A rental firm places unattended kiosks in shopping centres, cinemas and trade halls, for a few weeks at each site. It needs a robotic ice cream vending kiosk. A customer orders, pays by note, coin or card, watches a robot prepare a cup of soft ice cream with a choice of three sauces and three dry toppings, and takes it out.

No staff stand by. Children will lean on the kiosk and reach into it, so nobody may touch the robot while it has power. Two people move the kiosk on level floors, through ordinary doorways. It must be recognised across a crowded hall; whatever stands higher than a doorway may come off for the move.

The firm's technicians clean it every day. Every moving part in the mix must come out by hand, without tools. A failed robot drive must be exchanged on site as one unit. The firm also wants to try other tools later, so the robot must end in a standard tool face.

| Target | Limit |
|---|---|
| Volume | 200 kiosks a year |
| Works cost | 15,000 euros |
| Space in use, all projections included | 1000 wide, 1400 deep, 2550 mm high |
| Doorway | 1000 x 2100 mm |
| Mass, empty | 400 kg |
| Supply | 220 V, 50 Hz, at most 4750 W |
| Stock between refills | 80 servings of 100 ml of mix |
| Rate in a rush | 60 servings an hour, hall at 32 °C |
| Stored mix | below 5 °C, not frozen |
| Cup (the firm's own, paper) | 85 mm rim, 70 mm foot, 50 mm high |
| Tool face | ISO 9409-1-50-4-M6, 2 kg at the face besides the cup gripper |
| Shove by a person | 100 N anywhere, up to the top |

**Design reasoning**

**A doorway, a shove and a spare tool**

The doorway sets the cabinet: 880 mm wide, 1100 deep, with its roof at 1820. The sign that has to be seen across a hall rises to 2300, so it stands on the roof as a piece of its own and comes off with four screws and a plug. At the 400 kg limit each of four castors carries about 100 kg, and I take 150 kg castors with brakes. With one wheel in a hollow, two opposite ones can carry up to 200 kg each for a moment. That is past their rating, so castors for at least 200 kg must replace them before release.

A 100 N shove at the top tips with 230 N m. The kiosk's weight resists with 350 × 9.81 × 0.36 = 1240 N m about the castors on one side. The sign is the weaker place. At one of its upper corners the shove puts up to 60 N m into the nearer of its two stays, which makes about 82 MPa where the web has come down to 30 mm.

The cup is no load for the robot. The 2 kg at the tool face size it.

**A stage in front, food behind**

I put the robot on a stage behind the front window, the freezer and dispensers behind a partition, and cooling and electrics under the deck. A gantry of three slides could carry cups. But the stations spread over 575 mm, so its rails would hang over open food, and it couldn't turn a different tool to its work. A six-axis arm can. Five axes would hold a cup level; the sixth lets the fingers come in from whichever side is free.

In the middle of the stage the arm would hide the work and block the hatch, so it stands in the right front corner. The farthest topping is then 543 mm across and 435 back, 696 from the base axis. With the wrist raised to that height, the arm reaches about 720, which is just enough.

The opening to the food is shut by two leaves that rise 340 mm together. Hinged leaves would sweep the arm's space. The lead screw is too steep to lock itself, so its motor has a brake.

The customer's flap is latched until the cup stands on its tray and the gate is shut. Opening it drops the contactor for arm and actuators. The upper doors do the same, and also stop the beater.

**Steel for hard moves, few moulds**

The frame is welded S235 tube, 40 × 2. Bolted aluminium profile would save welding, but its joints would need checking after each move. The skins are 1.5 mm DC01, cut by laser, folded and powder coated. Here the cost target decides: at 200 kiosks, press tools can't be spread. For the same reason the hatch bezel is routed from ABS sheet. A mould at a guessed 10,000 euros would add 50 euros to each kiosk in the first year. Only the arm's caps, 1000 a year in two sizes, are injection moulded.

The deck is a 304 tray with a 10 mm rim, 20 mm sleeves round its cable ways and a drain, because mains wiring lies beneath it.

**Six joints from two cartridges**

From the shoulder, the links are 260 and 235 mm. The wrist's offsets of 88 and 73 add 114, so the face reaches 609 mm. Two kilograms there need 2 × 9.81 × 0.609 = 12 N m. On estimated link masses, the arm itself needs (2.4 × 0.13 + 1.5 × 0.40 + 0.9 × 0.50 + 0.9 × 0.56 + 1.15 × 0.635) × 9.81 = 25 N m. That makes 37 at the shoulder. A 0.55 N m motor through a 100:1 strain wave reducer at 70% gives 38.5, with a peak of 54. The brake holds 0.5 × 100 = 50. The base joint's crossed rollers see about the same 37 N m as a tilting moment, and bear 60.

At the first wrist joint, load, tool and wrist need about 4.4 N m, against 7.8 rated for the joint and 5 for its reducer. So there are two cartridge sizes, one for the first three joints and one for the wrist. They share rotor shaft, bearings, encoder rings and board, which makes 1200 boards of one kind a year instead of 600 each of two. Each cartridge slides into its housing as one unit and is held by radial M3 screws under a silicone band. A pin in a notch keeps its angle, so a technician can exchange it on site.

The housings, most of them hollow tees, are investment cast in A356 and bored. From solid, most of the metal would become chips. The links are 6061 tube. The upper one is 55 across with 2.5 mm of wall at its ends; at 37 N m it sees under 15 MPa even across its screw holes, so strength doesn't decide. Power and CAN run from board to board through a 10 mm bore in each joint. Only the gripper's short loop lies outside.

In the gripper one pinion drives two racks. Its 0.4 N m at 9 mm gives 22 N a jaw, against 1.1 N of cup and ice cream; what squeeze the paper bears is to be tested.

**Ice cream by gravity**

The mix runs from a cooled gastronorm pan into a 95 mm barrel by its own weight. A pressure pump would whip in more air, but would be one more thing to strip and wash. Eight litres stand about 115 mm deep in the pan, below the top of the 140 mm air tube. Two tubes hold 100 cups.

A serving a minute takes 0.11 kg × 200 kJ/kg = 22 kJ, or 370 W. The beater, at 42 N m and 140 rpm, stirs in up to 616 W more. The compressor gives 1250 W at −25 °C, which leaves about 260 W for the pan and losses. The pan's coil has a pressure regulator of its own, since at the barrel's temperature it would freeze the stored mix.

Barrel, beater frame and casing are 304, sawn, turned or laser cut, and welded. The discharge door is milled acetal on four hand nuts, and brings the valve's piston with it. A spring shuts the valve with 69 N and needs 174 N when open; the actuator has 300. With the gate raised and the arm turned aside, the beater draws out forward over the stage. The auger block comes off on two hand nuts.

**Putting it together**

Frame and skins are welded and coated, then doors and payment units go on. The floor pan, loaded with cooling and electrics, slides in from the rear, and the deck follows. Hatch and partition come next. The complete freezer slides in from behind and the arm is lowered from above. Rear panel, roof and sign close the kiosk.

**The check**

- Space in use: met, 903 × 1241 × 2300 mm over sign, lock heads, screen and rear stop button, and 1307 deep with the mains lead's bend.
- Doorway: met with the sign off, 886 × 1824 mm over locks and the sign's socket. An unbroken lead would have to be drawn out from the I/O board for each move, so the sign's lead parts at a plug on the roof.
- Mass: met, 350 kg; panes twice as thick would add 16 kg.
- Power: met. Compressor 1100, beater 750, fan and valves 106 and supplies 900 make 2856 W, with losses about 15 A × 220 V = 3300 W.
- Stock, cup and payment: met.
- Recognition across a hall, and moving by two people: to be tested. The lit sign stands above most heads, from 1820 to 2300 mm.
- Rate, and temperature of the stored mix: to be tested.
- Tool face: met in threads, pin, 31.5 mm bore and 63 mm rim. The head behind the rim is 64 mm across and has two sockets in its side, which would stop a tool that centres on the outside, so the rim stands 8 mm out past them. Its 2 kg: to be tested, since 37 of 38.5 N m rests on estimated masses. The reducer is rated 31 N m at 2000 rpm, so long work at full stretch costs life; how much must be worked out from the tools' duty.
- Shove: met for tipping; to be tested on the sign, whose front screws hold in the roof sheet alone, on the latched flap, and on the notched front pane, where 100 N in the middle puts up to 23 MPa into each thin sheet, against 45 for float glass. The notch's corners see more, which has to be calculated first.
- No touching a powered robot: provided at flap and doors by latch, switches and contactor, and at the panes by laminated glass; all to be tested.
- Washing without tools, and exchange of one drive: met.
- Works cost: not costed, so the 15,000 euros aren't shown; parts and labour must be priced before release. Folded skins, the routed bezel and the shared cartridge parts serve it at 200 a year.

One weak spot must be tested before release. The arm's travel is limited in software only, so a control fault could swing it into the glass, with children on the other side. Folded back by 135° from the idle pose, the elbow brings the wrist onto the front pane; folded in by 36°, it brings the fingers onto the shoulder's housing, yet the pickup tray needs 49°, with the wrist turned. So the controller must check whole poses, not single joints, and a fault can pass such a check. The arm works too near the window for stops to prevent that, and a toughened pane would burst and leave the opening free. So front and side panes are laminated safety glass, two sheets of 2.1 mm on a 0.76 mm film, as in windscreens, and lie behind their skins, against which a blow from inside presses them. Sheets of 4 mm would take another 4 mm of the arm's scarce room. With all joints at 180° a second, the tool face moves at about 4 m/s. If all 8.9 kg of arm and load did so, the blow would have 0.5 × 8.9 × 4² = 71 J. Windscreen glass must stop a steel ball of 2.26 kg that falls 4 m, with 89 J (UN Regulation 43). But that is a whole piece 300 mm square, and the front pane is larger and notched for the hatch. Panes and hatch must therefore be tested together against the loaded arm's blow at full speed; the panes may come out thicker and heavier.

On the rear panel, both fixed stop buttons would be out of a customer's sight. One is therefore on the front, 650 mm up between coin slot and screen, though pranks may halt sales.

Two more points stay open. The cooling air leaves at the rear panel too, so the kiosk must stand clear of a wall. The depth limit leaves at most 187 mm behind the panel, and the gap needed is still to be worked out. The compressor uses R404A, which some markets no longer allow in new units. The firm must say where it will trade, and hasn't yet; where R404A is barred, refrigerant and compressor must change.

design.py (build123d, millimetres) builds the pieces and their assembly, and ends with product, the parts list, where each made piece names the folder of its shop programs. Part 1 of 6:

FILE: design.py
"""Robotic soft-serve kiosk: cabinet, six-axis arm with gripper, freezer, dispensers and electrics.

x runs to the customer's right, y from the front face to the rear, z up from the floor.
"""
from collections import defaultdict
from contextlib import contextmanager
from functools import cache
from math import acos, cos, degrees, pi, radians, sin, sqrt, tan
from types import SimpleNamespace as Sizes

from build123d import *


X, Y, Z = Vector(1, 0, 0), Vector(0, 1, 0), Vector(0, 0, 1)
SIDES = (1, -1)

# Cabinet
WIDTH, DEPTH, SKIRT, HEIGHT = 880, 1100, 80, 2300
SKIN, RELIEF = 1.5, 1  # sheet of the skins; how far a corner relief reaches past a bend
EDGE_BREAK = 0.3  # large blanks are brush deburred on both sides before bending and coating; their edges are drawn square
FRONT_CORNER, REAR_CORNER = 30, 15
TUBE, TUBE_WALL, TUBE_CORNER = 40, 2, 4  # frame
HALF = WIDTH / 2
POST_X = HALF - SKIN - TUBE / 2
INNER = POST_X - TUBE / 2
PANEL, WALL_X = INNER - 2, INNER - 5.5  # half widths of floor and deck, which pass between the posts, and of the partition that stands in the deck
POST_Y = (55, 1065)
MID_Y = sum(POST_Y) / 2
LEVELS = (108, 728, 1798)  # middles of the bottom, waist and top rails
FRAME_BOTTOM, FRAME_TOP = LEVELS[0] - TUBE / 2, LEVELS[2] + TUBE / 2
REAR_RAIL_Y = DEPTH - SKIN - TUBE / 2
FLOOR_RAILS_Y, STAGE_RAIL_Y, GATE_RAIL_Y, FREEZER_RAILS_Y, WALL_Y = (400, 760), 265, 545, (695, 958), 460
HEAD_RAIL_Y = WALL_Y + SKIN + TUBE / 2  # the partition laps its front
CROSS_RAILS = ((POST_Y[0], *FLOOR_RAILS_Y, REAR_RAIL_Y),
               (POST_Y[0], STAGE_RAIL_Y, GATE_RAIL_Y, *FREEZER_RAILS_Y, REAR_RAIL_Y),
               (POST_Y[0], HEAD_RAIL_Y, REAR_RAIL_Y))
OUTER_SCREW_X, INNER_SCREW_X, REAR_SCREW_X = 380, 130, 300
FLOOR_T, DECK_T = 2, 1.5
UPSTAND, SLEEVE_H = 10, 20  # the deck's rim, and the sleeves that lead cables through it
FLOOR = LEVELS[0] + TUBE / 2 + FLOOR_T
DECK = LEVELS[1] + TUBE / 2 + DECK_T
ROOF = FRAME_TOP + SKIN
CASTOR_X, CASTOR_Y, CASTOR_H, CASTOR_PLATE, CASTOR_BOLTS, CASTOR_TRAIL, WHEEL = 388, (78, 1030), 78, 86, 60, 26, 54
CASTOR_TURN = 195

# Windows and doors
WINDOW_W, WINDOW_Z, WINDOW_R = 736, (782, 1725), 45
SIDE_WINDOW, SIDE_WINDOW_Y, SIDE_WINDOW_R = (380, 820), 308, 35
GLASS, GLASS_LAP = 4.96, 15  # laminated, 2.1 + 0.76 + 2.1
DOOR_Y, DOOR_SPLIT, DOOR_GAP, DOOR_DEPTH, DOOR_PIVOT, DOOR_SWING = (85, 1035), 595, 2, 20, 10, 104
SHELL_END = (DOOR_Y[0] - 3, DOOR_Y[1] + 3)
LOCK_FROM_SPLIT, LOCK_SPREAD, LOCK_D, LOCK_FLATS = 50, 465, 19, 16
STOP_BAR, WASHER_T = (5, 40), 1.6
SWITCH, SWITCH_SCREWS, MAGNET = (26, 36, 13), [(7, -11), (7, 11)], (13, 36, 20)  # safety switches and their coded magnets
SWITCH_X, SWITCH_Z, SWITCH_FROM_SPLIT = HALF - DOOR_DEPTH - STOP_BAR[0], 1620, 20
MAGNET_FROM_SPLIT = STOP_BAR[1] / 2 + 3 + MAGNET[0] / 2
TAB_X, TAB_DROP, TAB_FROM_PIVOT, TAB_H = 408, 45, 65, 10  # the doors' earth straps
VENT_Z = (345, 1600)  # slots in the rear panel
REAR_STOP, FRONT_STOP, PENDANT, PENDANT_AT = (350, 1400), (0, 650), (60, 130, 40), (1060, 1230)  # on the rear panel, the front shell and the right rear post

# Hatch
HATCH_W, HATCH_Z, HATCH_R, HATCH_DEPTH, HATCH_LAP = 244, (757, 1017), 25, 30, 6
MOUTH, MOUTH_Z, MOUTH_R = (172, 192), 880, 22
HATCH_STUDS, HATCH_SCREW = [(x, z) for x in (-104, 104) for z in (772, 1000)], (0, 1003)
HATCH_BACK = SKIN + HATCH_DEPTH
FLAP, FLAP_T, FLAP_SWING = (186, 206), 6, 80
FLAP_PIVOT = Vector(0, HATCH_BACK + FLAP_T + 1, 992)
FLAP_SCREW_X = 35
PICKUP, PICKUP_SIZE = Vector(0, 235, DECK), (120, 120, 15)

# Ordering screen and payment units
CONSOLE_X, CONSOLE_W, CONSOLE_DEPTH, CONSOLE_Z = 286, 137, 82, (408, 582)
CONSOLE_SCREWS = [(x, z) for x in (-52, 52) for z in (430, 660)]
SCREEN, SCREEN_T, SCREEN_LEAN, TOUCH, TOUCH_T, SCREEN_VESA = (254, 170), 26, 29, (236, 154), 22, 75
PICTURE, SCREEN_BEZEL_T = (217, 136), 2  # 10.1 inch, 16:10
READER, READER_Z = (78, 28, 113), 494
NOTE_AT, NOTE_FACE, NOTE_BODY = (-322, 616), (105, 143), (80, 130, 110)
COIN_AT, COIN_FACE, COIN_BODY = (-180, 629), (62, 120), (38, 105, 94)
RETURN_AT, RETURN_MOUTH = (-178, 182), (90, 50)

# Sign: corners of its outline (x, z, radius), and of the lamp room in its rim
SIGN_Y, SIGN_FACE, SIGN_RIM = 12, 5, 40
SIGN = [(-352, 1819, 30), (-305, 1824, 60), (-254, 1846, 40), (-218, 1843, 30), (-175, 1822, 90), (-90, 1821, 260), (5, 1833, 300), (120, 1861, 300), (195, 1864, 150),
        (232, 1857, 15), (252, 1866, 15), (311, 1851, 150), (372, 1821, 35), (412, 1838, 25), (412, 1886, 70), (436, 1926, 40), (466, 1957, 22), (442, 1996, 50),
        (386, 2016, 7), (430, 2046, 40), (423, 2102, 42), (360, 2114, 40), (327, 2084, 8), (246, 2146, 12), (246, 2192, 25), (204, 2211, 35), (168, 2200, 20),
        (155, 2170, 7), (103, 2222, 200), (32, 2266, 50), (12, 2300, 25), (-36, 2300, 30), (-72, 2261, 40), (-81, 2238, 20), (-114, 2214, 40), (-119, 2163, 7),
        (-148, 2177, 8), (-154, 2210, 18), (-197, 2216, 35), (-228, 2200, 20), (-225, 2159, 12), (-308, 2091, 8), (-338, 2121, 35), (-399, 2117, 42), (-417, 2068, 35),
        (-392, 2037, 8), (-410, 1998, 50), (-403, 1923, 15), (-384, 1914, 10), (-374, 1857, 80)]
SIGN_ROOM = [(-335, 1858, 15), (-230, 1878, 40), (-100, 1852, 200), (160, 1893, 200), (270, 1893, 60), (375, 1860, 12), (385, 1915, 40), (420, 1962, 12), (215, 2130, 60),
             (130, 2150, 40), (-10, 2262, 25), (-100, 2135, 20), (-195, 2145, 40), (-375, 1995, 30)]
SIGN_SCREWS = [(-345, 1840), (-100, 1838), (380, 1842), (380, 2070), (205, 2175), (-12, 2280), (-190, 2180), (-368, 2075)]
SIGN_LAMPS = ((10, 1940), (0, 2040))

# Partition, display and gate
WALL_RETURN, OPENING_W, OPENING_TOP = 575, 720, 1180
BAND_Z, BAND_W, BAND_H, BAND_DEPTH = 1256, 790, 112, 30
DOTS, DOT_PITCH, DOT_X, DOT_D = (8, 5), (14, 14), 380, (7, 3)
LAMP_X, LAMP = 328, (116, 76)
DISPLAY, DISPLAY_PANEL, DISPLAY_Z, DISPLAY_T, DISPLAY_VESA = (650, 408), (582, 328), 1556, 22, (200, 100)
GATE_Y, GATE_Z, GATE_W, GATE_GAP, GATE_DEPTH, GATE_LIFT = 465, (835, 1195), 744, 8, 20, 340
GUIDE_X, GUIDE_Y, GUIDE_D, BEAM_T, BEAM_LIP, GANTRY_T = 340, 508, 12, 4, 20, 3
BUSH_BOLTS, NUT_BOLTS, NEMA23 = 32, 22, 47.14
GANTRY_Z = GATE_Z[1] + BEAM_LIP + GATE_LIFT
GATE_SWITCH, GATE_SWITCH_Y, GATE_SWITCH_Z = (30, 18, 17.5), 530, [GATE_Z[1] + BEAM_T / 2 + lift for lift in (0, GATE_LIFT)]  # they sense the beam's end

# Arm: where it stands, its links and its idle pose
SHOULDER = Vector(293, 165, 915)
UPPER_ARM, FOREARM = 260, 235
HEADING, LEAN, DROOP, TOOL_TURN = 28, 18, 10, 25
FOOT_D, FOOT_T, FOOT_CIRCLE = 126, 10, 106
PEDESTAL_X, PEDESTAL_T = 190, 10

# Joint cartridges. z = 0 is the middle of the seam; the output lies toward +z.
# Each motor gives its joint's rated torque at an efficiency of 0.7, and the drive limits its peak. The reducers are rated 31 and 5 N m at 2000 rpm,
# and bear an average of 51 and 8.9 N m and a peak of 70 and 11. Their crossed rollers lie in a nose in front of the cup, whose length and boss are the
# catalogue's, and bear a tilting moment of 60 and 20 N m. The brakes slip below the peak torque.
LARGE = Sizes(name="large", d=76, rim=73, seat=68, can=58, reducer=60, nose=48, race=38, rollers=8, cup=43, cup_length=26.5, boss=27, ring_circle=54, ring_screw=3,
              flange_circle=26, flange_screw=4, stator=48, stator_length=24, rotor=29, brake=36, screws=6, back=-73, cap=15, rated=39, peak=54)
SMALL = Sizes(name="small", d=64, rim=61, seat=56, can=50, reducer=48, nose=38, race=30, rollers=7, cup=29, cup_length=19.5, boss=18, ring_circle=43, ring_screw=2.5,
              flange_circle=19.5, flange_screw=3, stator=38, stator_length=20, rotor=24, brake=32, screws=4, back=-76, cap=17, rated=7.8, peak=11)
RATIO = 100
SEAM, COLLAR, BAND, RIM_SCREW, SUNK = 0.5, 1.5, 11, 6.25, 0.25
RING_Z, SPLINE_Z, PLATE_Z, STEP_Z, BEARING_Z, CAN_Z, MOTOR_Z, BRAKE_Z, BOARD_Z = -4, -14, -22, -25, -28, -38, -50, -57, -73
FLANGE_SEAT = BAND + 0.5
WAVE_Z, ROTOR_Z, SHAFT_Z, TUBE_END = (-15, -21.5), (-29.5, -48.5), (-13, -69), -71.6
# A radial pin in each spigot lies in a notch of the part that slides over it. A gauge over a cartridge's two pins sets its encoder's zero.
KEY_PIN, KEY_Z, TUBE_KEY_Z, NOTCH_W, NOTCH_DEPTH, KEY_SUNK = (3, 6), 3.5, 2.2, 3.04, 4, 0.3
STACK_PIN = (2, 8)  # these clock the reducer in its housing, and the flange on the reducer
BEARING = Sizes(bore=17, d=26, width=5)
HUB_D, HUB_FLAT, ROTOR_SEAT, SHAFT_BORE, CABLE_TUBE, SLIP = 16, 7.5, 18, 13, 12, 0.04
BOARD_D, BOARD_HOLE, BOARD_CIRCLE, BOARD_T, BRAKE_FLANGE, CAP_SPIGOT, CAP_PLAY = 52, 12, 44, 1.6, 2, 6, 0.5
BAND_STRETCH, RAW_WALL = 0.978, 3  # the silicone bands' bores as moulded; the link tubes' wall between their bored ends
LINK_WALL, LINK_SPIGOT, LINK_BAND, UPPER_TUBE, FORE_TUBE = 2.5, 14, 12, 55, 50

# Cast housings: the branch leaves along +x at height `axis`, and ends in a rim at `seam` or in a spigot for a tube at `shoulder`.
COLUMN = Sizes(size=LARGE, d=82, back=-142, axis=-84, branch=LARGE.d, seam=56, tube=0, dome=0, vents=10, blend=2)
ARM_TEE = Sizes(size=LARGE, d=LARGE.d, back=LARGE.back, axis=-42, branch=57, shoulder=52, tube=UPPER_TUBE, dome=0, vents=0, blend=2)
ELBOW = Sizes(size=LARGE, d=LARGE.d, back=-72, axis=-40, branch=52, shoulder=50, tube=FORE_TUBE, dome=24, vents=0, blend=2)
FORE_TEE = Sizes(size=SMALL, d=SMALL.d, back=SMALL.back, axis=-43, branch=52, shoulder=42, tube=FORE_TUBE, dome=0, vents=0, blend=2)
WRIST_TEE = Sizes(size=SMALL, d=SMALL.d, back=SMALL.back, axis=-43, branch=62, seam=45, tube=0, dome=0, vents=0, blend=0.8)
BASE_H = SHOULDER.Z + COLUMN.axis - DECK
CROWN_H, CROWN_GROOVE, LIGHT_H, BUTTON_D = 5, 2, 12, 56
WRIST_PLUGS = [(180, 6), *[(side * turn, z) for side in SIDES for turn, z in ((140, -6), (115, 6), (95, -6))]]  # their turn, and their height from the seam

# Tool flange, ISO 9409-1-50-4-M6, and gripper. The gripper's z = 0 is the flange's face.
FLANGE_Z, FLANGE_RIM, FLANGE_CIRCLE, FLANGE_PILOT, SOCKET_Z = 30, (63, 8), 50, 31.5, 16.5  # the rim's diameter, and its length past the sockets
GRIP_D, GRIP_BORE, GRIP_Z, GRIP_BLOCK = 59, 38, (7, 51, 70, 87), (56, 38)
MODULE, PINION_TEETH, RACK, RACK_X, JAW_X, JAW_T, JAW_TRAVEL = 1, 18, (8, 10), (-20, 44), 30, 16, (-2, 12)
PITCH_R = MODULE * PINION_TEETH / 2
RACK_Y, RACK_Z = PITCH_R - MODULE, GRIP_Z[3] - RACK[1] / 2 - 0.05
JAW_SCREW_X, STOP_PIN_X, FINGER_SCREW_Z, FINGER_X, FINGER_T = (33.5, 40.5), 8, (108, 119), (23, 28), 14
CUP_Z, CUP_GRIP, CUP = 172, 39, (85, 70, 50)

# Freezer. The barrel lies along y on the cabinet's middle.
BARREL_Z, BARREL_D, BARREL_BORE, BARREL_Y, JACKET_D, JACKET_Y = 1100, 100, 95, (670, 916), 114.3, (688, 880)
BARREL_END, LANTERN_D, LANTERN_END, GEAR_PILOT, DRIP_Y = 920, 80, 951, 70, 944  # the barrel's rear face, and the drained lantern that carries the gear motor
PLATE_T, BULKHEAD_W, STAND_W, STAND_Y, FREEZER_TOP, DOOR_BOLTS = 3, 780, 350, 933, 1345, 52
FEED_Y, FEED_D, AIR_TUBE_H, HOPPER, HOPPER_Y, HOPPER_R = 900, 20, 140, (325, 265, 150), 818, 31
FOAM_T, CASING_T, COVER_W = 25, 1, 180
COIL_D, COIL_Z, COIL_Y = 6, (1235, 1300), 865  # the hopper's cooling coil: its two turns, and where it enters
LIQUID_Y, SUCTION_Y, SUCTION_D, LAGGING = 713, 835, 9.5, 6
DOOR_BLOCK, DOOR_T, DOOR_EAR, DOOR_BOSS, SPIGOT_T = 136, 80, 30, 66, 5
END_FLOAT = 1.3  # between the door's spigot and the pusher, which its own thrust keeps at the rear
DRAW_Y, PISTON_D, PISTON_Z, PORT_Z, DRAW_LIFT = 610, 25, (1024, 1054, 1190), 1064, 40  # the piston's tip, shoulder and top
NOZZLE_BORE, NOZZLE_FLANGE, NOZZLE_SCREW_X = 16, (60, 4), 24
STAR = Sizes(points=6, tip=9.5, root=4.5, rounding=1.1, floor=3)  # it gives the servings their flutes
DRAW_SPRING = Sizes(wire=3, d=32, coils=11, free=118, fitted=92)  # 69 N on the shut valve, 174 N on the open one
SHAFT_D, SHAFT_Y, DRIVE_D, GEAR_Y = 25, (664, 1060), 20, 1024
KEY = Sizes(wide=6, length=50, in_shaft=3.5, in_hub=2.8)  # DIN 6885 A, for the gear motor's hollow shaft
PUSHER = Sizes(d=94, hub=50, y=(BARREL_Y[0] + SPIGOT_T + END_FLOAT, 720), lead=36, flight=6, blunt=2)
SPIDER_Y, SPIDER_T, SPIDER_HUB, SPIDER_R, HELIX_D, BLADE = (729, 789, 849, 909), 4, 36, 26, 6, (6, 10)
LEAF_SPRING = Sizes(t=0.5, fitted=3.4, free=4.9)  # the height of its three waves: each presses a scraper out with 16 N
ACTUATOR_SCREWS = [(x, z) for x in (-29, 29) for z in (1306, 1336)]

# Dispensers
STATION_Z = 1040
DROPPER_X, DROPPER_Y, DROPPER, CUP_TUBE = (210, 325), 610, (110, 45), (100, 3, 470)
SAUCE_X, SAUCE_Y, PUMP_X, PUMP_Z, BOTTLE_X, BOTTLE_Y, BOTTLE = (97, 115, 133), 605, (210, 275, 340), 930, 290, (830, 925, 1020), (84, 170)
TOPPING_X, TOPPING_BLOCK, CANISTER_Y, CANISTER, OUTLET_Y, AUGER_Z, AUGER_D = (-250, -185, -120), (200, 90, 75), 636, (60, 3, 280), 600, 1064, 21
TRAY, TRAY_AT = (480, 100, 25), (-80, 616)
DRAIN, DRAIN_PIPE, SPOUT = (-280, 625), (16, 30), (12, 12)

# Lower compartment
COMPRESSOR_AT, CONDENSER_AT, DRIER_AT, TANK_AT, CASH_AT = (-150, FLOOR_RAILS_Y[1]), (0, 1045), (130, 840), (-270, 450), (-160, 190)
ACCUMULATOR_AT, PRESSURE_SWITCH_AT = (-320, 850), (35, 820)
BOARD_PLATE_X, BOARD_PLATE_Y, BOARD_PLATE_TOP, DIN_Z, DIN_LENGTH = 200, (130, 570), 696, (600, 440), 380
DRIP_ROOF = 135
IO_BOARD, IO_AT, IO_SPACER = (140, 100), (460, 250), 8


# Features that the pieces share

def outline(*corners):
    """A face through corners (u, v), each rounded by a third number, or chamfered by a negative one."""
    ends, edges = [], []
    for k, corner in enumerate(corners):
        here, size = Vector(*corner[:2]), corner[2] if len(corner) > 2 else 0
        back, on = ((Vector(*corners[(k + step) % len(corners)][:2]) - here).normalized() for step in (-1, 1))
        half = acos(back.dot(on)) / 2
        leg = size / tan(half) if size > 0 else -size
        middle = here + (back + on).normalized() * (size / sin(half) - size) if size > 0 else None
        ends.append((here + back * leg, middle, here + on * leg))
    for (start, middle, end), following in zip(ends, ends[1:] + ends[:1]):
        if (end - start).length > 1e-6:
            edges.append(Edge.make_three_point_arc(start, middle, end) if middle else Edge.make_line(start, end))
        if (following[0] - end).length > 1e-6:
            edges.append(Edge.make_line(end, following[0]))
    return Face(Wire(edges))


def oblong(w, h, r=0, at=(0, 0)):
    return outline(*[(at[0] + a * w / 2, at[1] + b * h / 2, r) for a, b in ((-1, -1), (1, -1), (1, 1), (-1, 1))])


def disc(d, at=(0, 0)):
    return Face(Wire.make_circle(d / 2, Plane((*at, 0))))


def d_shape(d, *flats):
    """A disc with a flat at x = flats[0], and another at x = -flats[1]."""
    right, left = (*flats, d)[:2]
    return (disc(d) & oblong(right + left, d + 1, at=((right - left) / 2, 0))).face()


def prism(faces, axis, start, end, mode=Mode.ADD):
    """Extrudes faces along an axis. They are drawn in (y, z) for X, (x, z) for Y and (x, y) for Z."""
    plane = Plane.YZ.offset(start) if axis == X else Plane.XZ.offset(-start) if axis == Y else Plane.XY.offset(start)
    extrude([plane * face for face in (faces if isinstance(faces, list) else [faces])], end - start, dir=axis, mode=mode)


def cut(faces, axis, start, end):
    prism(faces, axis, start, end, Mode.SUBTRACT)


def lathe(*corners, at=Location(), mode=Mode.ADD):
    """Revolves corners (diameter, z, rounding) about the z axis of `at`."""
    section = at * (Plane.XZ * outline(*[(d / 2, *rest) for d, *rest in corners]))
    revolve(section, Axis(at.position, at.z_axis.direction), mode=mode)


def sleeve(d, bore, start, end, edge=0, at=Location(), mode=Mode.ADD):
    lathe((bore, start), (d, start, edge), (d, end, edge), (bore, end), at=at, mode=mode)


def fold(path, t, axis, start, end, r=None):
    """Sheet of thickness t that lies to the left of a path, bent to the inner radius r at its corners."""
    r, points = r or t, [Vector(*p) for p in path]
    ways = [(b - a).normalized() for a, b in zip(points, points[1:])]
    near, far = [], []
    for point, before, after in zip(points, ways[:1] + ways, ways + ways[-1:]):
        turn = before.cross(after).Z
        inside = point + Z.cross(before + after) * (t / (1 + before.dot(after)))
        near.append((point.X, point.Y, 0 if abs(turn) < 1e-9 else r + t if turn > 0 else r))
        far.append((inside.X, inside.Y, 0 if abs(turn) < 1e-9 else r if turn > 0 else r + t))
    prism(outline(*near, *reversed(far)), axis, start, end)


def pan(w, h, depth, t=SKIN, bottom=True, top=True):
    """A face w by h at y = 0, with flanges folded back to y = depth and relieved corners."""
    inset = 2 * t + RELIEF
    fold([(-w / 2, depth), (-w / 2, 0), (w / 2, 0), (w / 2, depth)], t, Z, -h / 2 + inset * bottom, h / 2 - inset * top)
    fold([(depth, h / 2)] * top + [(0, h / 2), (0, -h / 2)] + [(depth, -h / 2)] * bottom, t, X, -w / 2 + inset, w / 2 - inset)


def facing(at, way, x=None):
    """A place whose z axis points along `way`."""
    way = Vector(way).normalized()
    return Plane(Vector(at), x_dir=x or (X if abs(way.X) < 0.9 else Y).cross(way).cross(way) * -1, z_dir=way).location


def spoke(angle):
    return Vector(cos(radians(angle)), sin(radians(angle)), 0)


def spokes(count, first=None):
    return [spoke((180 / count if first is None else first) + 360 * k / count) for k in range(count)]


PITCH = {2.5: 0.45, 3: 0.5, 4: 0.7, 5: 0.8, 6: 1, 8: 1.25}
CLEAR = {2.5: 2.9, 3: 3.4, 4: 4.5, 5: 5.5, 6: 6.6, 8: 9}
TAPPING_PILOT, TAPPING_CLEAR = 3.4, 4.8
CLINCH_HOLE, RIVET_NUT = {4: 5.4, 5: 6.4}, (7, 9)
SINK, FLUSH = 6.9, 0.09  # countersink for M3, and how far the head lies under its edge


def hole(at, along, d, depth, sink=0, ream=0):
    return Sizes(at=Vector(at), along=Vector(along), d=d, depth=depth, sink=sink, ream=ream, tap=0, thread=0)


def tapped(at, along, m, thread):
    return Sizes(at=Vector(at), along=Vector(along), d=round((m - PITCH[m]) * 20) / 20, depth=thread + 2 * PITCH[m], sink=0, ream=0, tap=m, thread=thread)


def reamed(at, along, d, depth):
    return hole(at, along, round(d - 0.2, 1), depth + 1, ream=d)


def drill(holes, point=True):
    """Cuts drilled, tapped, reamed and countersunk holes. A thread is drawn plain, at its major diameter."""
    tools = []
    for h in holes:
        wide, deep = h.tap or h.ream or h.d, h.thread or h.depth - 0.5
        mouth = [(h.sink, 0), (wide, (h.sink - wide) / 2)] if h.sink else [(wide, 0)]
        corners = [(0, 0), *mouth, *[(wide, deep), (h.d, deep)] * (wide > h.d), (h.d, h.depth), (0, h.depth + 0.3 * h.d * point)]
        section = facing(h.at, h.along) * (Plane.XZ * outline(*[(d / 2, z) for d, z in corners]))
        tools.append(Solid.revolve(section, 360, Axis(h.at, h.along)))
    add(tools, mode=Mode.SUBTRACT)


def threads(holes):
    return [{"male": False, "d": h.tap, "pitch": PITCH[h.tap], "from": tuple(h.at), "to": tuple(h.at + h.along * h.thread)} for h in holes if h.tap]


def square(dx, dy=None, at=(0, 0)):
    return [(at[0] + a * dx / 2, at[1] + b * (dx if dy is None else dy) / 2) for a in SIDES for b in SIDES]


def flat(spots):
    return [(spot.X, spot.Y) for spot in spots]


def discs(d, spots):
    return [disc(d, at) for at in spots]


# Standard parts

SCREW_HEADS = {"ISO4762": {2.5: (4.5, 2.5), 3: (5.5, 3), 4: (7, 4), 5: (8.5, 5), 6: (10, 6), 8: (13, 8)},
               "ISO7380": {3: (5.7, 1.65), 4: (7.6, 2.2), 5: (9.5, 2.75), 6: (10.5, 3.3)},
               "ISO7045": {2.5: (5, 2.1)}, "TAPPING": {2.9: (5.5, 2.4), 4.2: (8, 3.5)},
               "ISO10642": {3: (6.72, 1.86), 4: (8.96, 2.48)}, "WOOD": {4: (8, 2)}, "ISO4017": {8: (13, 5.3)}}


@cache
def make_screw(standard, d, length):
    head, high = SCREW_HEADS[standard][d]
    with BuildPart() as screw:
        tip = [(0, -length), (d, -length, -0.12 * d)]
        if standard in ("ISO10642", "WOOD"):
            lathe(*tip, (d, -high), (head, 0), (0, 0))
        elif standard == "ISO4017":
            lathe(*tip, (d, 0), (0, 0))
            prism(hexagon(head), Z, 0, high)
        else:
            lathe(*tip, (d, 0), (head, 0), (head, high, (0.1 if standard == "ISO4762" else 0.7) * high), (0, high))
    return screw.part


@cache
def make_set_screw(d, length):
    with BuildPart() as screw:
        lathe((0, -length), (d, -length, -0.12 * d), (d, 0), (0, 0))
    return screw.part


def hexagon(across):
    return outline(*[tuple(way * (across / sqrt(3)))[:2] for way in spokes(6, 0)])


@cache
def make_nut(d, across, high):
    with BuildPart() as nut:
        prism(hexagon(across), Z, 0, high)
        cut(disc(d), Z, 0, high)
    return nut.part


@cache
def make_ring(d, bore, start, end):
    """Any plain ring, washer, pin, stud or length of tube."""
    with BuildPart() as ring:
        sleeve(d, bore, start, end)
    return ring.part


@cache
def make_stepped(bore, *steps):
    """Any plain round unit, from its steps (diameter, start, end)."""
    with BuildPart() as unit:
        lathe((bore, steps[0][1]), *[(d, z) for d, *ends in steps for z in ends], (bore, steps[-1][2]))
    return unit.part


def seal_groove(d, z, root, wide):
    return [(d, z - wide / 2), (root, z - wide / 2), (root, z + wide / 2), (d, z + wide / 2)]


def make_grommet(hole, sheet, high=1.5):
    """For a sheet that lies under z = 0."""
    return make_stepped(hole - 4, (hole + 3, -sheet - 1.5, -sheet), (hole, -sheet, 0), (hole + 3, 0, high))


@cache
def make_rivet_nut():
    """Countersunk, M5. The bulge that setting raises behind the wall is left off"""
    with BuildPart() as nut:
        lathe((5, 0), (RIVET_NUT[1], 0), (RIVET_NUT[0], -1), (RIVET_NUT[0], -12), (5, -12))
    return nut.part


@cache
def make_dowel(d, length):
    with BuildPart() as dowel:
        sleeve(d, 0, 0, length, -d / 10)
    return dowel.part


@cache
def make_o_ring(bore, cord):
    with BuildPart() as ring:
        Torus((bore + cord) / 2, cord / 2)
    return ring.part


# Frame

def frame_tube(length):
    """Square tube along z, about its middle."""
    prism(oblong(TUBE, TUBE, TUBE_CORNER), Z, -length / 2, length / 2)
    cut(oblong(TUBE - 2 * TUBE_WALL, TUBE - 2 * TUBE_WALL, TUBE_CORNER - TUBE_WALL), Z, -length / 2, length / 2)


POST_LENGTH, SIDE_LENGTH, CROSS_LENGTH = FRAME_TOP - FRAME_BOTTOM, POST_Y[1] - POST_Y[0] - TUBE, 2 * INNER
PIVOT_X, PIVOT_Y = HALF - DOOR_PIVOT, (DOOR_Y[0] + DOOR_PIVOT, DOOR_Y[1] - DOOR_PIVOT)
OPENINGS = {"lower": LEVELS[:2], "upper": LEVELS[1:]}
SIDE_RAIL_HOLES = [hole((PIVOT_X - POST_X, side * TUBE / 2, y - MID_Y), -side * Y, RIVET_NUT[0], 4, sink=RIVET_NUT[1]) for side in SIDES for y in PIVOT_Y]
CROSS_RAIL_HOLES = [*[hole((0, wall * TUBE / 2, side * x), -wall * Y, TAPPING_PILOT, 4) for wall in SIDES for side in SIDES for x in (OUTER_SCREW_X, INNER_SCREW_X)],
                    *[hole((TUBE / 2, 0, side * REAR_SCREW_X), -X, TAPPING_PILOT, 4) for side in SIDES]]


@cache
def make_post():
    with BuildPart() as post:
        frame_tube(POST_LENGTH)
    return post.part


@cache
def make_side_rail():
    with BuildPart() as rail:
        frame_tube(SIDE_LENGTH)
        drill(SIDE_RAIL_HOLES)
    return rail.part


@cache
def make_cross_rail():
    with BuildPart() as rail:
        frame_tube(CROSS_LENGTH)
        drill(CROSS_RAIL_HOLES)
    return rail.part


def opening(level):
    return OPENINGS[level][1] - OPENINGS[level][0] - TUBE


UPPER_BAR_HOLES = [tapped((STOP_BAR[0] / 2, side * (SWITCH_FROM_SPLIT - x), SWITCH_Z + z - sum(OPENINGS["upper"]) / 2), -X, 4, STOP_BAR[0] + 2)
                   for side in SIDES for x, z in SWITCH_SCREWS]


@cache
def make_stop_bar(level):
    with BuildPart() as bar:
        Box(*STOP_BAR, opening(level))
        if level == "upper":
            drill(UPPER_BAR_HOLES)
    return bar.part


CASTOR_PLATE_T = FRAME_BOTTOM - CASTOR_H
CASTOR_PLATE_HOLES = [tapped((*spot, 0), Z, 8, CASTOR_PLATE_T + 3) for spot in square(CASTOR_BOLTS)]


@cache
def make_castor_plate():
    with BuildPart() as plate:
        prism(oblong(CASTOR_PLATE, CASTOR_PLATE, 10), Z, 0, CASTOR_PLATE_T)
        drill(CASTOR_PLATE_HOLES)
    return plate.part


@cache
def make_castor_top():
    with BuildPart() as top:
        lathe((0, CASTOR_H - 18), (18, CASTOR_H - 18), (18, CASTOR_H - 16), (12, CASTOR_H - 16), (12, CASTOR_H - 8), (46, CASTOR_H - 8), (46, CASTOR_H - 3), (0, CASTOR_H - 3))
        prism(oblong(CASTOR_BOLTS + 16, CASTOR_BOLTS + 16, 8), Z, CASTOR_H - 3, CASTOR_H)
        cut(discs(CLEAR[8], square(CASTOR_BOLTS)), Z, CASTOR_H - 3, CASTOR_H)
    return top.part


@cache
def make_castor_fork():
    """It trails toward +x. The brake's pedal is left off"""
    with BuildPart() as fork:
        prism(outline((-16, CASTOR_H - 12), (24, CASTOR_H - 12), (CASTOR_TRAIL + 14, WHEEL / 2 - 11, 10), (CASTOR_TRAIL - 12, WHEEL / 2 - 11, 10)), Y, -16, 16)
        cut(oblong(120, 26), Z, 0, CASTOR_H - 15.9)
        cut(disc(8.2, (CASTOR_TRAIL, WHEEL / 2)), Y, -16, 16)
        sleeve(46, 0, CASTOR_H - 15.9, CASTOR_H - 8.1, 2)
        cut(disc(12.1), Z, CASTOR_H - 16, CASTOR_H)
    return fork.part


@cache
def make_castor_wheel():
    with BuildPart() as wheel:
        sleeve(WHEEL, 0, -12.5, 12.5, 4)
        sleeve(8, 0, -17, 17)
    return wheel.part


FOOT_SPOTS = [way * (FOOT_CIRCLE / 2) for way in spokes(4)]
FOOT_DOWELS = [way * (FOOT_CIRCLE / 2) for way in spokes(2, 0)]
ARM_FOOT = Vector(SHOULDER.X, SHOULDER.Y, 0)
PEDESTAL_HOLES = [*[tapped(ARM_FOOT + spot, -Z, 8, PEDESTAL_T + 3) for spot in FOOT_SPOTS], *[reamed(ARM_FOOT + spot, -Z, 5.98, PEDESTAL_T + 1) for spot in FOOT_DOWELS]]


@cache
def make_pedestal():
    front, rear = POST_Y[0] + TUBE / 2, STAGE_RAIL_Y - TUBE / 2
    with BuildPart() as plate:
        prism(outline((PEDESTAL_X, front), (INNER, front, -6), (INNER, rear, -6), (PEDESTAL_X, rear)), Z, -PEDESTAL_T, 0)
        cut(disc(50, (SHOULDER.X, SHOULDER.Y)), Z, -PEDESTAL_T, 0)
        drill(PEDESTAL_HOLES)
    return plate.part


# Skins

def shift(spots, at):
    return [(at[0] + u, at[1] + v) for u, v in spots]


NOTE_SCREWS, COIN_SCREWS, RETURN_SCREWS = square(92, 128), square(48, 106), [(-54, 0), (54, 0)]
CONSOLE_CABLE = (0, 560)


@cache
def make_front_shell():
    (sill, head), side, tab = WINDOW_Z, WINDOW_W / 2, HATCH_W / 2
    with BuildPart() as shell:
        fold([(-HALF, SHELL_END[0]), (-HALF, 0), (HALF, 0), (HALF, SHELL_END[0])], SKIN, Z, SKIRT, FRAME_TOP, FRONT_CORNER - SKIN)
        cut([outline((-side, sill, WINDOW_R), (-tab, sill, 8), (-tab, HATCH_Z[1], HATCH_R), (tab, HATCH_Z[1], HATCH_R), (tab, sill, 8), (side, sill, WINDOW_R),
                     (side, head, WINDOW_R), (-side, head, WINDOW_R)), mouth(0), *discs(4, HATCH_STUDS), disc(CLEAR[3], HATCH_SCREW),
             oblong(NOTE_BODY[0] + 2, NOTE_BODY[2] + 2, 1, NOTE_AT), *discs(CLEAR[4], shift(NOTE_SCREWS, NOTE_AT)),
             oblong(COIN_BODY[0] + 2, COIN_BODY[2] + 2, 1, COIN_AT), *discs(CLEAR[4], shift(COIN_SCREWS, COIN_AT)),
             oblong(*RETURN_MOUTH, 3, RETURN_AT), *discs(3, shift(RETURN_SCREWS, RETURN_AT)), disc(22.4, FRONT_STOP),
             *discs(CLEAR[5], shift(CONSOLE_SCREWS, (CONSOLE_X, 0))), *discs(30, shift([CONSOLE_CABLE], (CONSOLE_X, 0)))], Y, 0, SKIN)
    return shell.part


@cache
def make_rear_corner():
    high = (FRAME_TOP - SKIRT) / 2
    with BuildPart() as corner:
        fold([(HALF, SHELL_END[1]), (HALF, DEPTH), (INNER + 1, DEPTH)], SKIN, Z, -high, high, REAR_CORNER - SKIN)
    return corner.part


SKIRT_STRIP = LEVELS[0] + TUBE / 2 - SKIRT


@cache
def make_side_strip(high):
    with BuildPart() as strip:
        prism(oblong(SHELL_END[1] - SHELL_END[0], high), X, -SKIN, 0)
    return strip.part


def door_sizes(level, end):
    """Width and height of a door, and where its pivot and locks lie from its middle."""
    width, toward = abs(DOOR_Y[end] - DOOR_SPLIT) - DOOR_GAP, 1 - 2 * end
    locks = [(toward * (width / 2 + DOOR_GAP - LOCK_FROM_SPLIT), z) for z in ((-LOCK_SPREAD, LOCK_SPREAD) if level == "upper" else (0,))]
    return Sizes(w=width, h=opening(level) - 2 * DOOR_GAP, y=DOOR_Y[end] + toward * width / 2, pivot=-toward * (width / 2 - DOOR_PIVOT), locks=locks, toward=toward)


def lock_hole(at):
    return (disc(LOCK_D + 0.3, at) & oblong(LOCK_D + 2, LOCK_FLATS + 0.3, at=at)).face()


@cache
def make_door(level, end):
    """The outer face at y = 0; x runs toward the rear of the cabinet. The corners, which are welded shut, are drawn as folded"""
    door = door_sizes(level, end)
    window = [oblong(*SIDE_WINDOW, SIDE_WINDOW_R, (SIDE_WINDOW_Y - door.y, 0))] * (level == "upper" and end == 0)
    holes = [lock_hole(at) for at in door.locks]
    with BuildPart() as leaf:
        pan(door.w, door.h, DOOR_DEPTH)
        cut(holes + window, Y, 0, SKIN)
        cut(disc(6.2, (door.pivot, DOOR_PIVOT)), Z, -door.h / 2, door.h / 2)
    return leaf.part


CAM_Z, CAM_T, CAM_FLAT = SKIN - DOOR_DEPTH - STOP_BAR[0] - 0.2, 3, 3.5
LOCK_PLUG_HOLES = [tapped(Z * (CAM_Z - CAM_T + 0.2), Z, 5, 10)]


@cache
def make_lock_barrel():
    """Along z, the door's inner face at z = 0. Its head lies outside, its nut inside."""
    with BuildPart() as barrel:
        sleeve(LOCK_D, 0, CAM_Z + 0.3, SKIN)
        prism(oblong(LOCK_D, LOCK_FLATS), Z, CAM_Z, SKIN, Mode.INTERSECT)
        lathe((0, SKIN), (25, SKIN), (25, SKIN + 3, 1), (0, SKIN + 3))
        cut(disc(10.1), Z, CAM_Z, SKIN + 3)
    return barrel.part


@cache
def make_lock_plug():
    end = d_shape(10, CAM_FLAT, CAM_FLAT)
    with BuildPart() as plug:
        sleeve(10, 0, CAM_Z, SKIN + 3)
        prism(end, Z, CAM_Z - CAM_T + 0.2, CAM_Z)
        cut(oblong(1.5, 7), Z, -6, SKIN + 3)
        drill(LOCK_PLUG_HOLES)
    return plug.part


@cache
def make_lock_cam():
    """It draws the door onto the stop bar."""
    seat = d_shape(10.1, CAM_FLAT + 0.05, CAM_FLAT + 0.05)
    with BuildPart() as cam:
        prism(oblong(52, 16, 6, (17, 0)), Z, CAM_Z - CAM_T, CAM_Z)
        cut(seat, Z, CAM_Z - CAM_T, CAM_Z)
    return cam.part


SWITCH_SEAT = SWITCH[2] - 3.5


@cache
def make_safety_switch():
    with BuildPart() as switch:
        prism(oblong(*SWITCH[:2], 2), Z, 0, SWITCH[2])
        cut(discs(TAPPING_CLEAR, SWITCH_SCREWS), Z, 0, SWITCH_SEAT)
        cut(discs(8.6, SWITCH_SCREWS), Z, SWITCH_SEAT, SWITCH[2])
    return switch.part


@cache
def make_earth_tab():
    """A blade 6.3 x 0.8, DIN 46244, on a foot that is welded down."""
    with BuildPart() as tab:
        fold([(-0.4, TAB_H), (-0.4, 0), (8, 0)], 0.8, X, -3.15, 3.15)
    return tab.part


@cache
def make_side_pane():
    with BuildPart() as pane:
        prism(oblong(SIDE_WINDOW[0] + 2 * GLASS_LAP, SIDE_WINDOW[1] + 2 * GLASS_LAP, SIDE_WINDOW_R + GLASS_LAP), Y, SKIN, SKIN + GLASS)
    return pane.part


LEDGE_DEPTH, LEDGE_LENGTH = 26, SIDE_WINDOW[0] + 20
LEDGE_SCREWS = [(x, LEDGE_DEPTH - 8) for x in (-170, 0, 170)]


@cache
def make_pane_ledge():
    """Welded to the door; the side pane stands on its top, at z = 0."""
    with BuildPart() as ledge:
        fold([(LEDGE_DEPTH, 0), (SKIN, 0), (SKIN, -20)], SKIN, X, -LEDGE_LENGTH / 2, LEDGE_LENGTH / 2)
        cut(discs(TAPPING_PILOT, LEDGE_SCREWS), Z, -SKIN, 0)
    return ledge.part


@cache
def make_glazing_bar():
    with BuildPart() as bar:
        fold([(SKIN + GLASS, GLASS_LAP - 2), (SKIN + GLASS, 0), (LEDGE_DEPTH, 0)], SKIN, X, -LEDGE_LENGTH / 2, LEDGE_LENGTH / 2)
        cut(discs(TAPPING_CLEAR, LEDGE_SCREWS), Z, 0, SKIN)
    return bar.part


@cache
def make_front_pane():
    side, sill, head, tab = WINDOW_W / 2 + GLASS_LAP, WINDOW_Z[0] - GLASS_LAP, WINDOW_Z[1] + GLASS_LAP, HATCH_W / 2 - HATCH_LAP
    top, corner = HATCH_Z[1] - HATCH_LAP, HATCH_R - HATCH_LAP
    with BuildPart() as pane:
        prism(outline((-side, sill, WINDOW_R), (-tab, sill, 3), (-tab, top, corner), (tab, top, corner), (tab, sill, 3),
                      (side, sill, WINDOW_R), (side, head, WINDOW_R), (-side, head, WINDOW_R)), Y, SKIN, SKIN + GLASS)
    return pane.part


def rail_spots(x, rails):
    return [(side * x, y) for side in SIDES for y in rails]


ROOF_SCREWS = rail_spots(OUTER_SCREW_X, CROSS_RAILS[2])
SIGN_BACK = SIGN_Y + SIGN_FACE + SIGN_RIM + SKIN
SIGN_NUT_Y, STAY_T = 90, 2
SIGN_NUTS, HEAD_SCREWS = rail_spots(INNER_SCREW_X, (SIGN_NUT_Y,)), rail_spots(INNER_SCREW_X, (HEAD_RAIL_Y,))
ROOF_CABLE = (190, 100)


@cache
def make_roof():
    with BuildPart() as roof:
        prism(outline((-HALF, 0, FRONT_CORNER), (HALF, 0, FRONT_CORNER), (HALF, DEPTH, REAR_CORNER), (-HALF, DEPTH, REAR_CORNER)), Z, 0, SKIN)
        cut([*discs(TAPPING_CLEAR, ROOF_SCREWS + HEAD_SCREWS), *discs(CLINCH_HOLE[5], SIGN_NUTS), disc(8.1, ROOF_CABLE)], Z, 0, SKIN)
    return roof.part


REAR_SCREWS = rail_spots(REAR_SCREW_X, (LEVELS[0], LEVELS[1], LEVELS[2]))
MAINS_AT = (350, 200)


def slots(columns, rows, length, wide, at):
    return [oblong(length, wide, wide / 2, (at[0] + (i - (columns - 1) / 2) * (length + 12), at[1] + (k - (rows - 1) / 2) * 2 * wide)) for i in range(columns) for k in range(rows)]


@cache
def make_rear_panel():
    with BuildPart() as panel:
        prism(oblong(2 * INNER, FRAME_TOP - SKIRT, 2, (0, (FRAME_TOP + SKIRT) / 2)), Y, -SKIN, 0)
        cut([*slots(2, 17, 240, 10, (0, VENT_Z[0])), *slots(2, 6, 240, 10, (0, VENT_Z[1])), *discs(TAPPING_CLEAR, REAR_SCREWS), disc(20.4, MAINS_AT),
             disc(22.4, REAR_STOP)], Y, -SKIN, 0)
    return panel.part


FLOOR_SCREWS = rail_spots(OUTER_SCREW_X, CROSS_RAILS[0])
COMPRESSOR_FEET, CONDENSER_FEET, CASH_FEET, PRESSURE_SWITCH_FEET = square(170, 110), [(-200, -20), (200, -20)], [(-50, 0), (50, 0)], [(-25, 0), (25, 0)]
PLATE_FEET = [(BOARD_PLATE_X - 28, y) for y in (BOARD_PLATE_Y[0] + 40, BOARD_PLATE_Y[1] - 70)]


@cache
def make_floor_pan():
    with BuildPart() as floor:
        prism(oblong(2 * PANEL, DEPTH - 4, 3, (0, DEPTH / 2)), Z, -FLOOR_T, 0)
        cut([*discs(TAPPING_CLEAR, FLOOR_SCREWS), *slots(1, 14, 180, 10, (30, 230)), *slots(1, 13, 240, 10, (0, 560)), *slots(2, 6, 240, 10, (-100, 925)),
             *discs(CLEAR[6], [*shift(COMPRESSOR_FEET, COMPRESSOR_AT), *shift(CONDENSER_FEET, CONDENSER_AT), DRIER_AT, ACCUMULATOR_AT, *shift(CASH_FEET, CASH_AT), *PLATE_FEET]),
             *discs(CLEAR[4], shift(PRESSURE_SWITCH_FEET, PRESSURE_SWITCH_AT))], Z, -FLOOR_T, 0)
    return floor.part


DECK_SCREWS = rail_spots(OUTER_SCREW_X, (POST_Y[0], REAR_RAIL_Y))
WALL_FEET, SILL_FEET = rail_spots(OUTER_SCREW_X, (GATE_RAIL_Y,)), rail_spots(INNER_SCREW_X, (GATE_RAIL_Y,))
BULKHEAD_FEET = rail_spots(OUTER_SCREW_X, FREEZER_RAILS_Y[:1]) + rail_spots(INNER_SCREW_X, FREEZER_RAILS_Y[:1])
STAND_FEET = rail_spots(INNER_SCREW_X, FREEZER_RAILS_Y[1:])
DECK_WAYS = {"freezer": (170, 752), "cooling": (-130, 830), "suction": (-250, 844), "loom": (365, 620), "hatch": (-108, 92), "flap": (114, 92), "pickup": (-135, 235)}
DECK_SLEEVES, OVER_DECK = (48, 48, 48, 48, 14, 14, 14), SLEEVE_H + 5
LOOM_X, LOOM_Y = 392, 586  # the cables that rise at the right
PICKUP_FEET = [(PICKUP.X + side * (PICKUP_SIZE[0] / 2 + 12), PICKUP.Y) for side in SIDES]
RACK_FEET = [(BOTTLE_X - 82, y) for y in (BOTTLE_Y[0], BOTTLE_Y[2])]


@cache
def make_deck():
    """A tray with a drain, which keeps spills off all that lies below; what is screwed through it is bedded in food-grade sealant.

    The corners, which are welded shut, are drawn as folded
    """
    front, rear, inset = 3, DEPTH - 3, 2 * DECK_T + RELIEF
    with BuildPart() as deck:
        fold([(-PANEL, UPSTAND), (-PANEL, -DECK_T), (PANEL, -DECK_T), (PANEL, UPSTAND)], DECK_T, Y, front + inset, rear - inset)
        fold([(front, UPSTAND), (front, -DECK_T), (rear, -DECK_T), (rear, UPSTAND)], DECK_T, X, inset - PANEL, PANEL - inset)
        cut([*discs(TAPPING_CLEAR, DECK_SCREWS + WALL_FEET + SILL_FEET + BULKHEAD_FEET + STAND_FEET), *discs(14, rail_spots(GUIDE_X, (GUIDE_Y,))),
             *discs(CLEAR[8], flat(ARM_FOOT + spot for spot in FOOT_SPOTS)), *discs(7, flat(ARM_FOOT + spot for spot in FOOT_DOWELS)), disc(50, (SHOULDER.X, SHOULDER.Y)),
             *discs(CLINCH_HOLE[4], PICKUP_FEET + RACK_FEET), *[disc(d, at) for d, at in zip(DECK_SLEEVES, DECK_WAYS.values())], disc(DRAIN_PIPE[0] + 0.2, DRAIN)], Z, -DECK_T, 0)
    return deck.part


# Sign

@cache
def make_sign_face():
    with BuildPart() as face:
        prism(outline(*SIGN), Y, 0, SIGN_FACE)
    return face.part


SIGN_RIM_HOLES = [hole((x, SIGN_RIM, z), -Y, 2.8, 22) for x, z in SIGN_SCREWS]
SIGN_CABLE = (ROOF_CABLE[0], 1990)

@cache
def make_sign_rim():
    with BuildPart() as rim:
        prism(outline(*SIGN), Y, 0, SIGN_RIM)
        cut(outline(*SIGN_ROOM), Y, 0, SIGN_RIM)
        drill(SIGN_RIM_HOLES)
    return rim.part


@cache
def make_sign_back():
    with BuildPart() as back:
        prism(outline(*SIGN), Y, -SKIN, 0)
        cut([*discs(TAPPING_CLEAR, SIGN_SCREWS), disc(14, SIGN_CABLE)], Y, -SKIN, 0)
    return back.part


@cache
def make_sign_stay():
    """An angle that runs back over the roof from the sign, its web raised to a gusset"""
    length, high, low = HEAD_RAIL_Y + 15 - SIGN_BACK, 320, 30
    with BuildPart() as stay:
        fold([(-15, high), (-15, 0), (11, 0)], STAY_T, Y, 0, length)
        cut(outline((25, high), (170, low, 20), (length, low), (length, high)), X, -15, STAY_T - 15)
        cut([disc(CLEAR[5], (0, SIGN_NUT_Y - SIGN_BACK)), disc(TAPPING_CLEAR, (0, HEAD_RAIL_Y - SIGN_BACK))], Z, 0, STAY_T)
    return stay.part


@cache
def make_lamp(length, wide, thick):
    """An LED bar or panel, its back at z = 0."""
    with BuildPart() as lamp:
        prism(oblong(length, wide, 2), Z, 0, thick)
    return lamp.part


# Hatch and pickup place

HINGE_SCREW_Z = (FLAP_PIVOT.Z + 13, FLAP_PIVOT.Z - 15)
LATCH_AT, LATCH_THROW, FLAP_SWITCH_AT = (-110, 880), 10, (108, 830)
LATCH_AXIS = facing((0, FLAP_T + 4, 0), X)
FLAP_SWITCH = facing((FLAP_SWITCH_AT[0], HATCH_BACK, FLAP_SWITCH_AT[1]), Y, -X)
LATCH_SCREWS = shift([(0, -14), (0, 14)], LATCH_AT)
RING_W, RING_DEPTH = 8, 25
RING_BOTTOM = MOUTH_Z - (MOUTH[1] + RING_W) / 2
HATCH_CABLE, LAMP_POCKET = (-50, RING_BOTTOM - 4), (124, 20, 4.5, (0, RING_BOTTOM + 2))
BEZEL = (HATCH_W, HATCH_Z[1] - HATCH_Z[0], HATCH_R, (0, sum(HATCH_Z) / 2))
REBATE = (HATCH_LAP + 1, GLASS + 0.5)  # the pane laps between shell and bezel, and carries the hatch
BEZEL_FOOT = (BEZEL[0] - 2 * REBATE[0], BEZEL[1] - 2 * REBATE[0], HATCH_R - REBATE[0], BEZEL[3])


def mouth(by):
    return oblong(MOUTH[0] + 2 * by, MOUTH[1] + 2 * by, MOUTH_R + by, (0, MOUTH_Z))


BEZEL_HOLES = [*[hole((x, HATCH_BACK, z), -Y, CLEAR[4], HATCH_DEPTH + 1) for x, z in HATCH_STUDS],
               *[hole((x, HATCH_BACK, z), -Y, 2.3, 11) for x, z in [(side * FLAP_SCREW_X, HINGE_SCREW_Z[0]) for side in SIDES] + LATCH_SCREWS],
               *[hole((side * FLAP_SCREW_X, HATCH_BACK, HINGE_SCREW_Z[1]), -Y, 6.5, 1.9) for side in SIDES],
               *[hole((FLAP_SWITCH * Pos(*spot)).position, -Y, 3.3, 12) for spot in SWITCH_SCREWS],
               hole((HATCH_CABLE[0], HATCH_BACK, HATCH_CABLE[1]), -Y, CLEAR[4], 7), hole((HATCH_SCREW[0], SKIN, HATCH_SCREW[1]), Y, 2.3, 11)]


@cache
def make_hatch_bezel():
    with BuildPart() as bezel:
        prism(oblong(*BEZEL_FOOT), Y, SKIN, SKIN + REBATE[1])
        prism(oblong(*BEZEL), Y, SKIN + REBATE[1], HATCH_BACK)
        cut([mouth(RING_W / 2 + 0.3), oblong(*LAMP_POCKET)], Y, SKIN, SKIN + RING_DEPTH)
        cut(mouth(-RING_W / 2), Y, SKIN, HATCH_BACK)
        drill(BEZEL_HOLES)
    return bezel.part


@cache
def make_hatch_light():
    with BuildPart() as ring:
        prism(mouth(RING_W / 2), Y, SKIN, SKIN + RING_DEPTH)
        cut(mouth(-RING_W / 2), Y, SKIN, SKIN + RING_DEPTH)
    return ring.part


FLAP_HOLES = [hole((side * FLAP_SCREW_X, HATCH_BACK, HINGE_SCREW_Z[1]), Y, CLEAR[3], FLAP_T + 1) for side in SIDES]


@cache
def make_flap():
    with BuildPart() as flap:
        prism(oblong(*FLAP, 12, (0, FLAP_PIVOT.Z - 7 - FLAP[1] / 2)), Y, HATCH_BACK, HATCH_BACK + FLAP_T)
        drill(FLAP_HOLES)
    return flap.part


@cache
def make_hinge_leaf():
    pivot = (FLAP_PIVOT.Y, FLAP_PIVOT.Z)
    with BuildPart() as leaf:
        prism(oblong(100, 20, 2, (0, FLAP_PIVOT.Z + 10)), Y, HATCH_BACK, HATCH_BACK + 2)
        prism(oblong(100, 4, at=(0, FLAP_PIVOT.Z + 2)), Y, HATCH_BACK, FLAP_PIVOT.Y)
        prism(disc(9, pivot), X, -50, 50)
        cut(disc(9.6, pivot), X, -30.2, 30.2)
        prism(disc(4, pivot), X, -50, 50)
        cut(discs(CLEAR[3], [(side * FLAP_SCREW_X, HINGE_SCREW_Z[0]) for side in SIDES]), Y, HATCH_BACK, HATCH_BACK + 2)
    return leaf.part


FLAP_LEAF_HOLES = [tapped((side * FLAP_SCREW_X, HATCH_BACK + FLAP_T, HINGE_SCREW_Z[1]), Y, 3, 4) for side in SIDES]


@cache
def make_flap_leaf():
    pivot, back = (FLAP_PIVOT.Y, FLAP_PIVOT.Z), HATCH_BACK + FLAP_T
    with BuildPart() as leaf:
        prism([oblong(100, 16, 2, (0, FLAP_PIVOT.Z - 15)), oblong(60, 8, at=(0, FLAP_PIVOT.Z - 4))], Y, back, back + 3)
        prism(disc(9, pivot), X, -30, 30)
        cut(disc(4.1, pivot), X, -30, 30)
        drill(FLAP_LEAF_HOLES)
    return leaf.part


@cache
def make_flap_latch():
    with BuildPart() as latch:
        prism(oblong(22, 38, 2), Y, 0, 2)
        prism(oblong(24, 18, 1), Y, 0, 18)
        cut(discs(CLEAR[3], [(0, -14), (0, 14)]), Y, 0, 2)
        sleeve(8, 0, 1 - LATCH_THROW, 4, at=LATCH_AXIS, mode=Mode.SUBTRACT)
        sleeve(6.1, 0, 4, 12, at=LATCH_AXIS, mode=Mode.SUBTRACT)
    return latch.part


SENSOR_AT = (-PICKUP_SIZE[0] / 2 - 26, 0, 45)


@cache
def make_pickup_tray():
    half, deep, high = PICKUP_SIZE[0] / 2, PICKUP_SIZE[1] / 2, PICKUP_SIZE[2]
    with BuildPart() as tray:
        fold([(SENSOR_AT[0], 60), (SENSOR_AT[0], 0), (-half, 0), (-half, high - SKIN), (half, high - SKIN), (half, 0), (half + 24, 0)], SKIN, Y, -deep, deep)
        cut([*slots(1, 7, 84, 6, (0, 0)), *discs(CLEAR[4], shift(PICKUP_FEET, (-PICKUP.X, -PICKUP.Y)))], Z, 0, high)
        cut(disc(12.3, SENSOR_AT[1:]), X, SENSOR_AT[0], SENSOR_AT[0] + SKIN)
    return tray.part


# Ordering screen and payment units

SCREEN_UP, SCREEN_OUT = Vector(0, sin(radians(SCREEN_LEAN)), cos(radians(SCREEN_LEAN))), Vector(0, -cos(radians(SCREEN_LEAN)), sin(radians(SCREEN_LEAN)))
CONSOLE_KNEE = Vector(0, -CONSOLE_DEPTH, CONSOLE_Z[1])
SCREEN_SEAT = facing(CONSOLE_KNEE + SCREEN_UP * 72, SCREEN_OUT, X)
READER_SCREWS = [(0, READER_Z - 35), (0, READER_Z + 35)]
SLOPE = 150


@cache
def make_console():
    half, top, inset = CONSOLE_W / 2, CONSOLE_KNEE + SCREEN_UP * SLOPE, 2 * SKIN + RELIEF
    with BuildPart() as console:
        fold([(top.Y, top.Z), (CONSOLE_KNEE.Y, CONSOLE_KNEE.Z), (-CONSOLE_DEPTH, CONSOLE_Z[0]), (0, CONSOLE_Z[0])], SKIN, X, -half + inset, half - inset)
        fold([(-half, 0), (-half, -CONSOLE_DEPTH), (half, -CONSOLE_DEPTH), (half, 0)], SKIN, Z, CONSOLE_Z[0] + inset, CONSOLE_Z[1] - inset)
        cheek = outline((12 - CONSOLE_DEPTH, CONSOLE_Z[1] - inset), (0, CONSOLE_Z[1] - inset), (0, top.Z - 4), (top.Y + 2, top.Z - 4), (12 - CONSOLE_DEPTH, CONSOLE_Z[1] + 14))
        for x in (-half, half - SKIN):
            prism(cheek, X, x, x + SKIN)
        cut([*discs(CLEAR[4], READER_SCREWS), disc(16, (0, READER_Z))], Y, -CONSOLE_DEPTH, SKIN - CONSOLE_DEPTH)
        extrude([SCREEN_SEAT * face for face in (*discs(CLEAR[4], square(SCREEN_VESA)), disc(SCREEN_CABLE))], SKIN, dir=-SCREEN_OUT, mode=Mode.SUBTRACT)
    return console.part


CONSOLE_BACK_T = 5
CONSOLE_BACK_HOLES = [tapped((x, 0, z), -Y, 5, CONSOLE_BACK_T + 2) for x, z in CONSOLE_SCREWS]
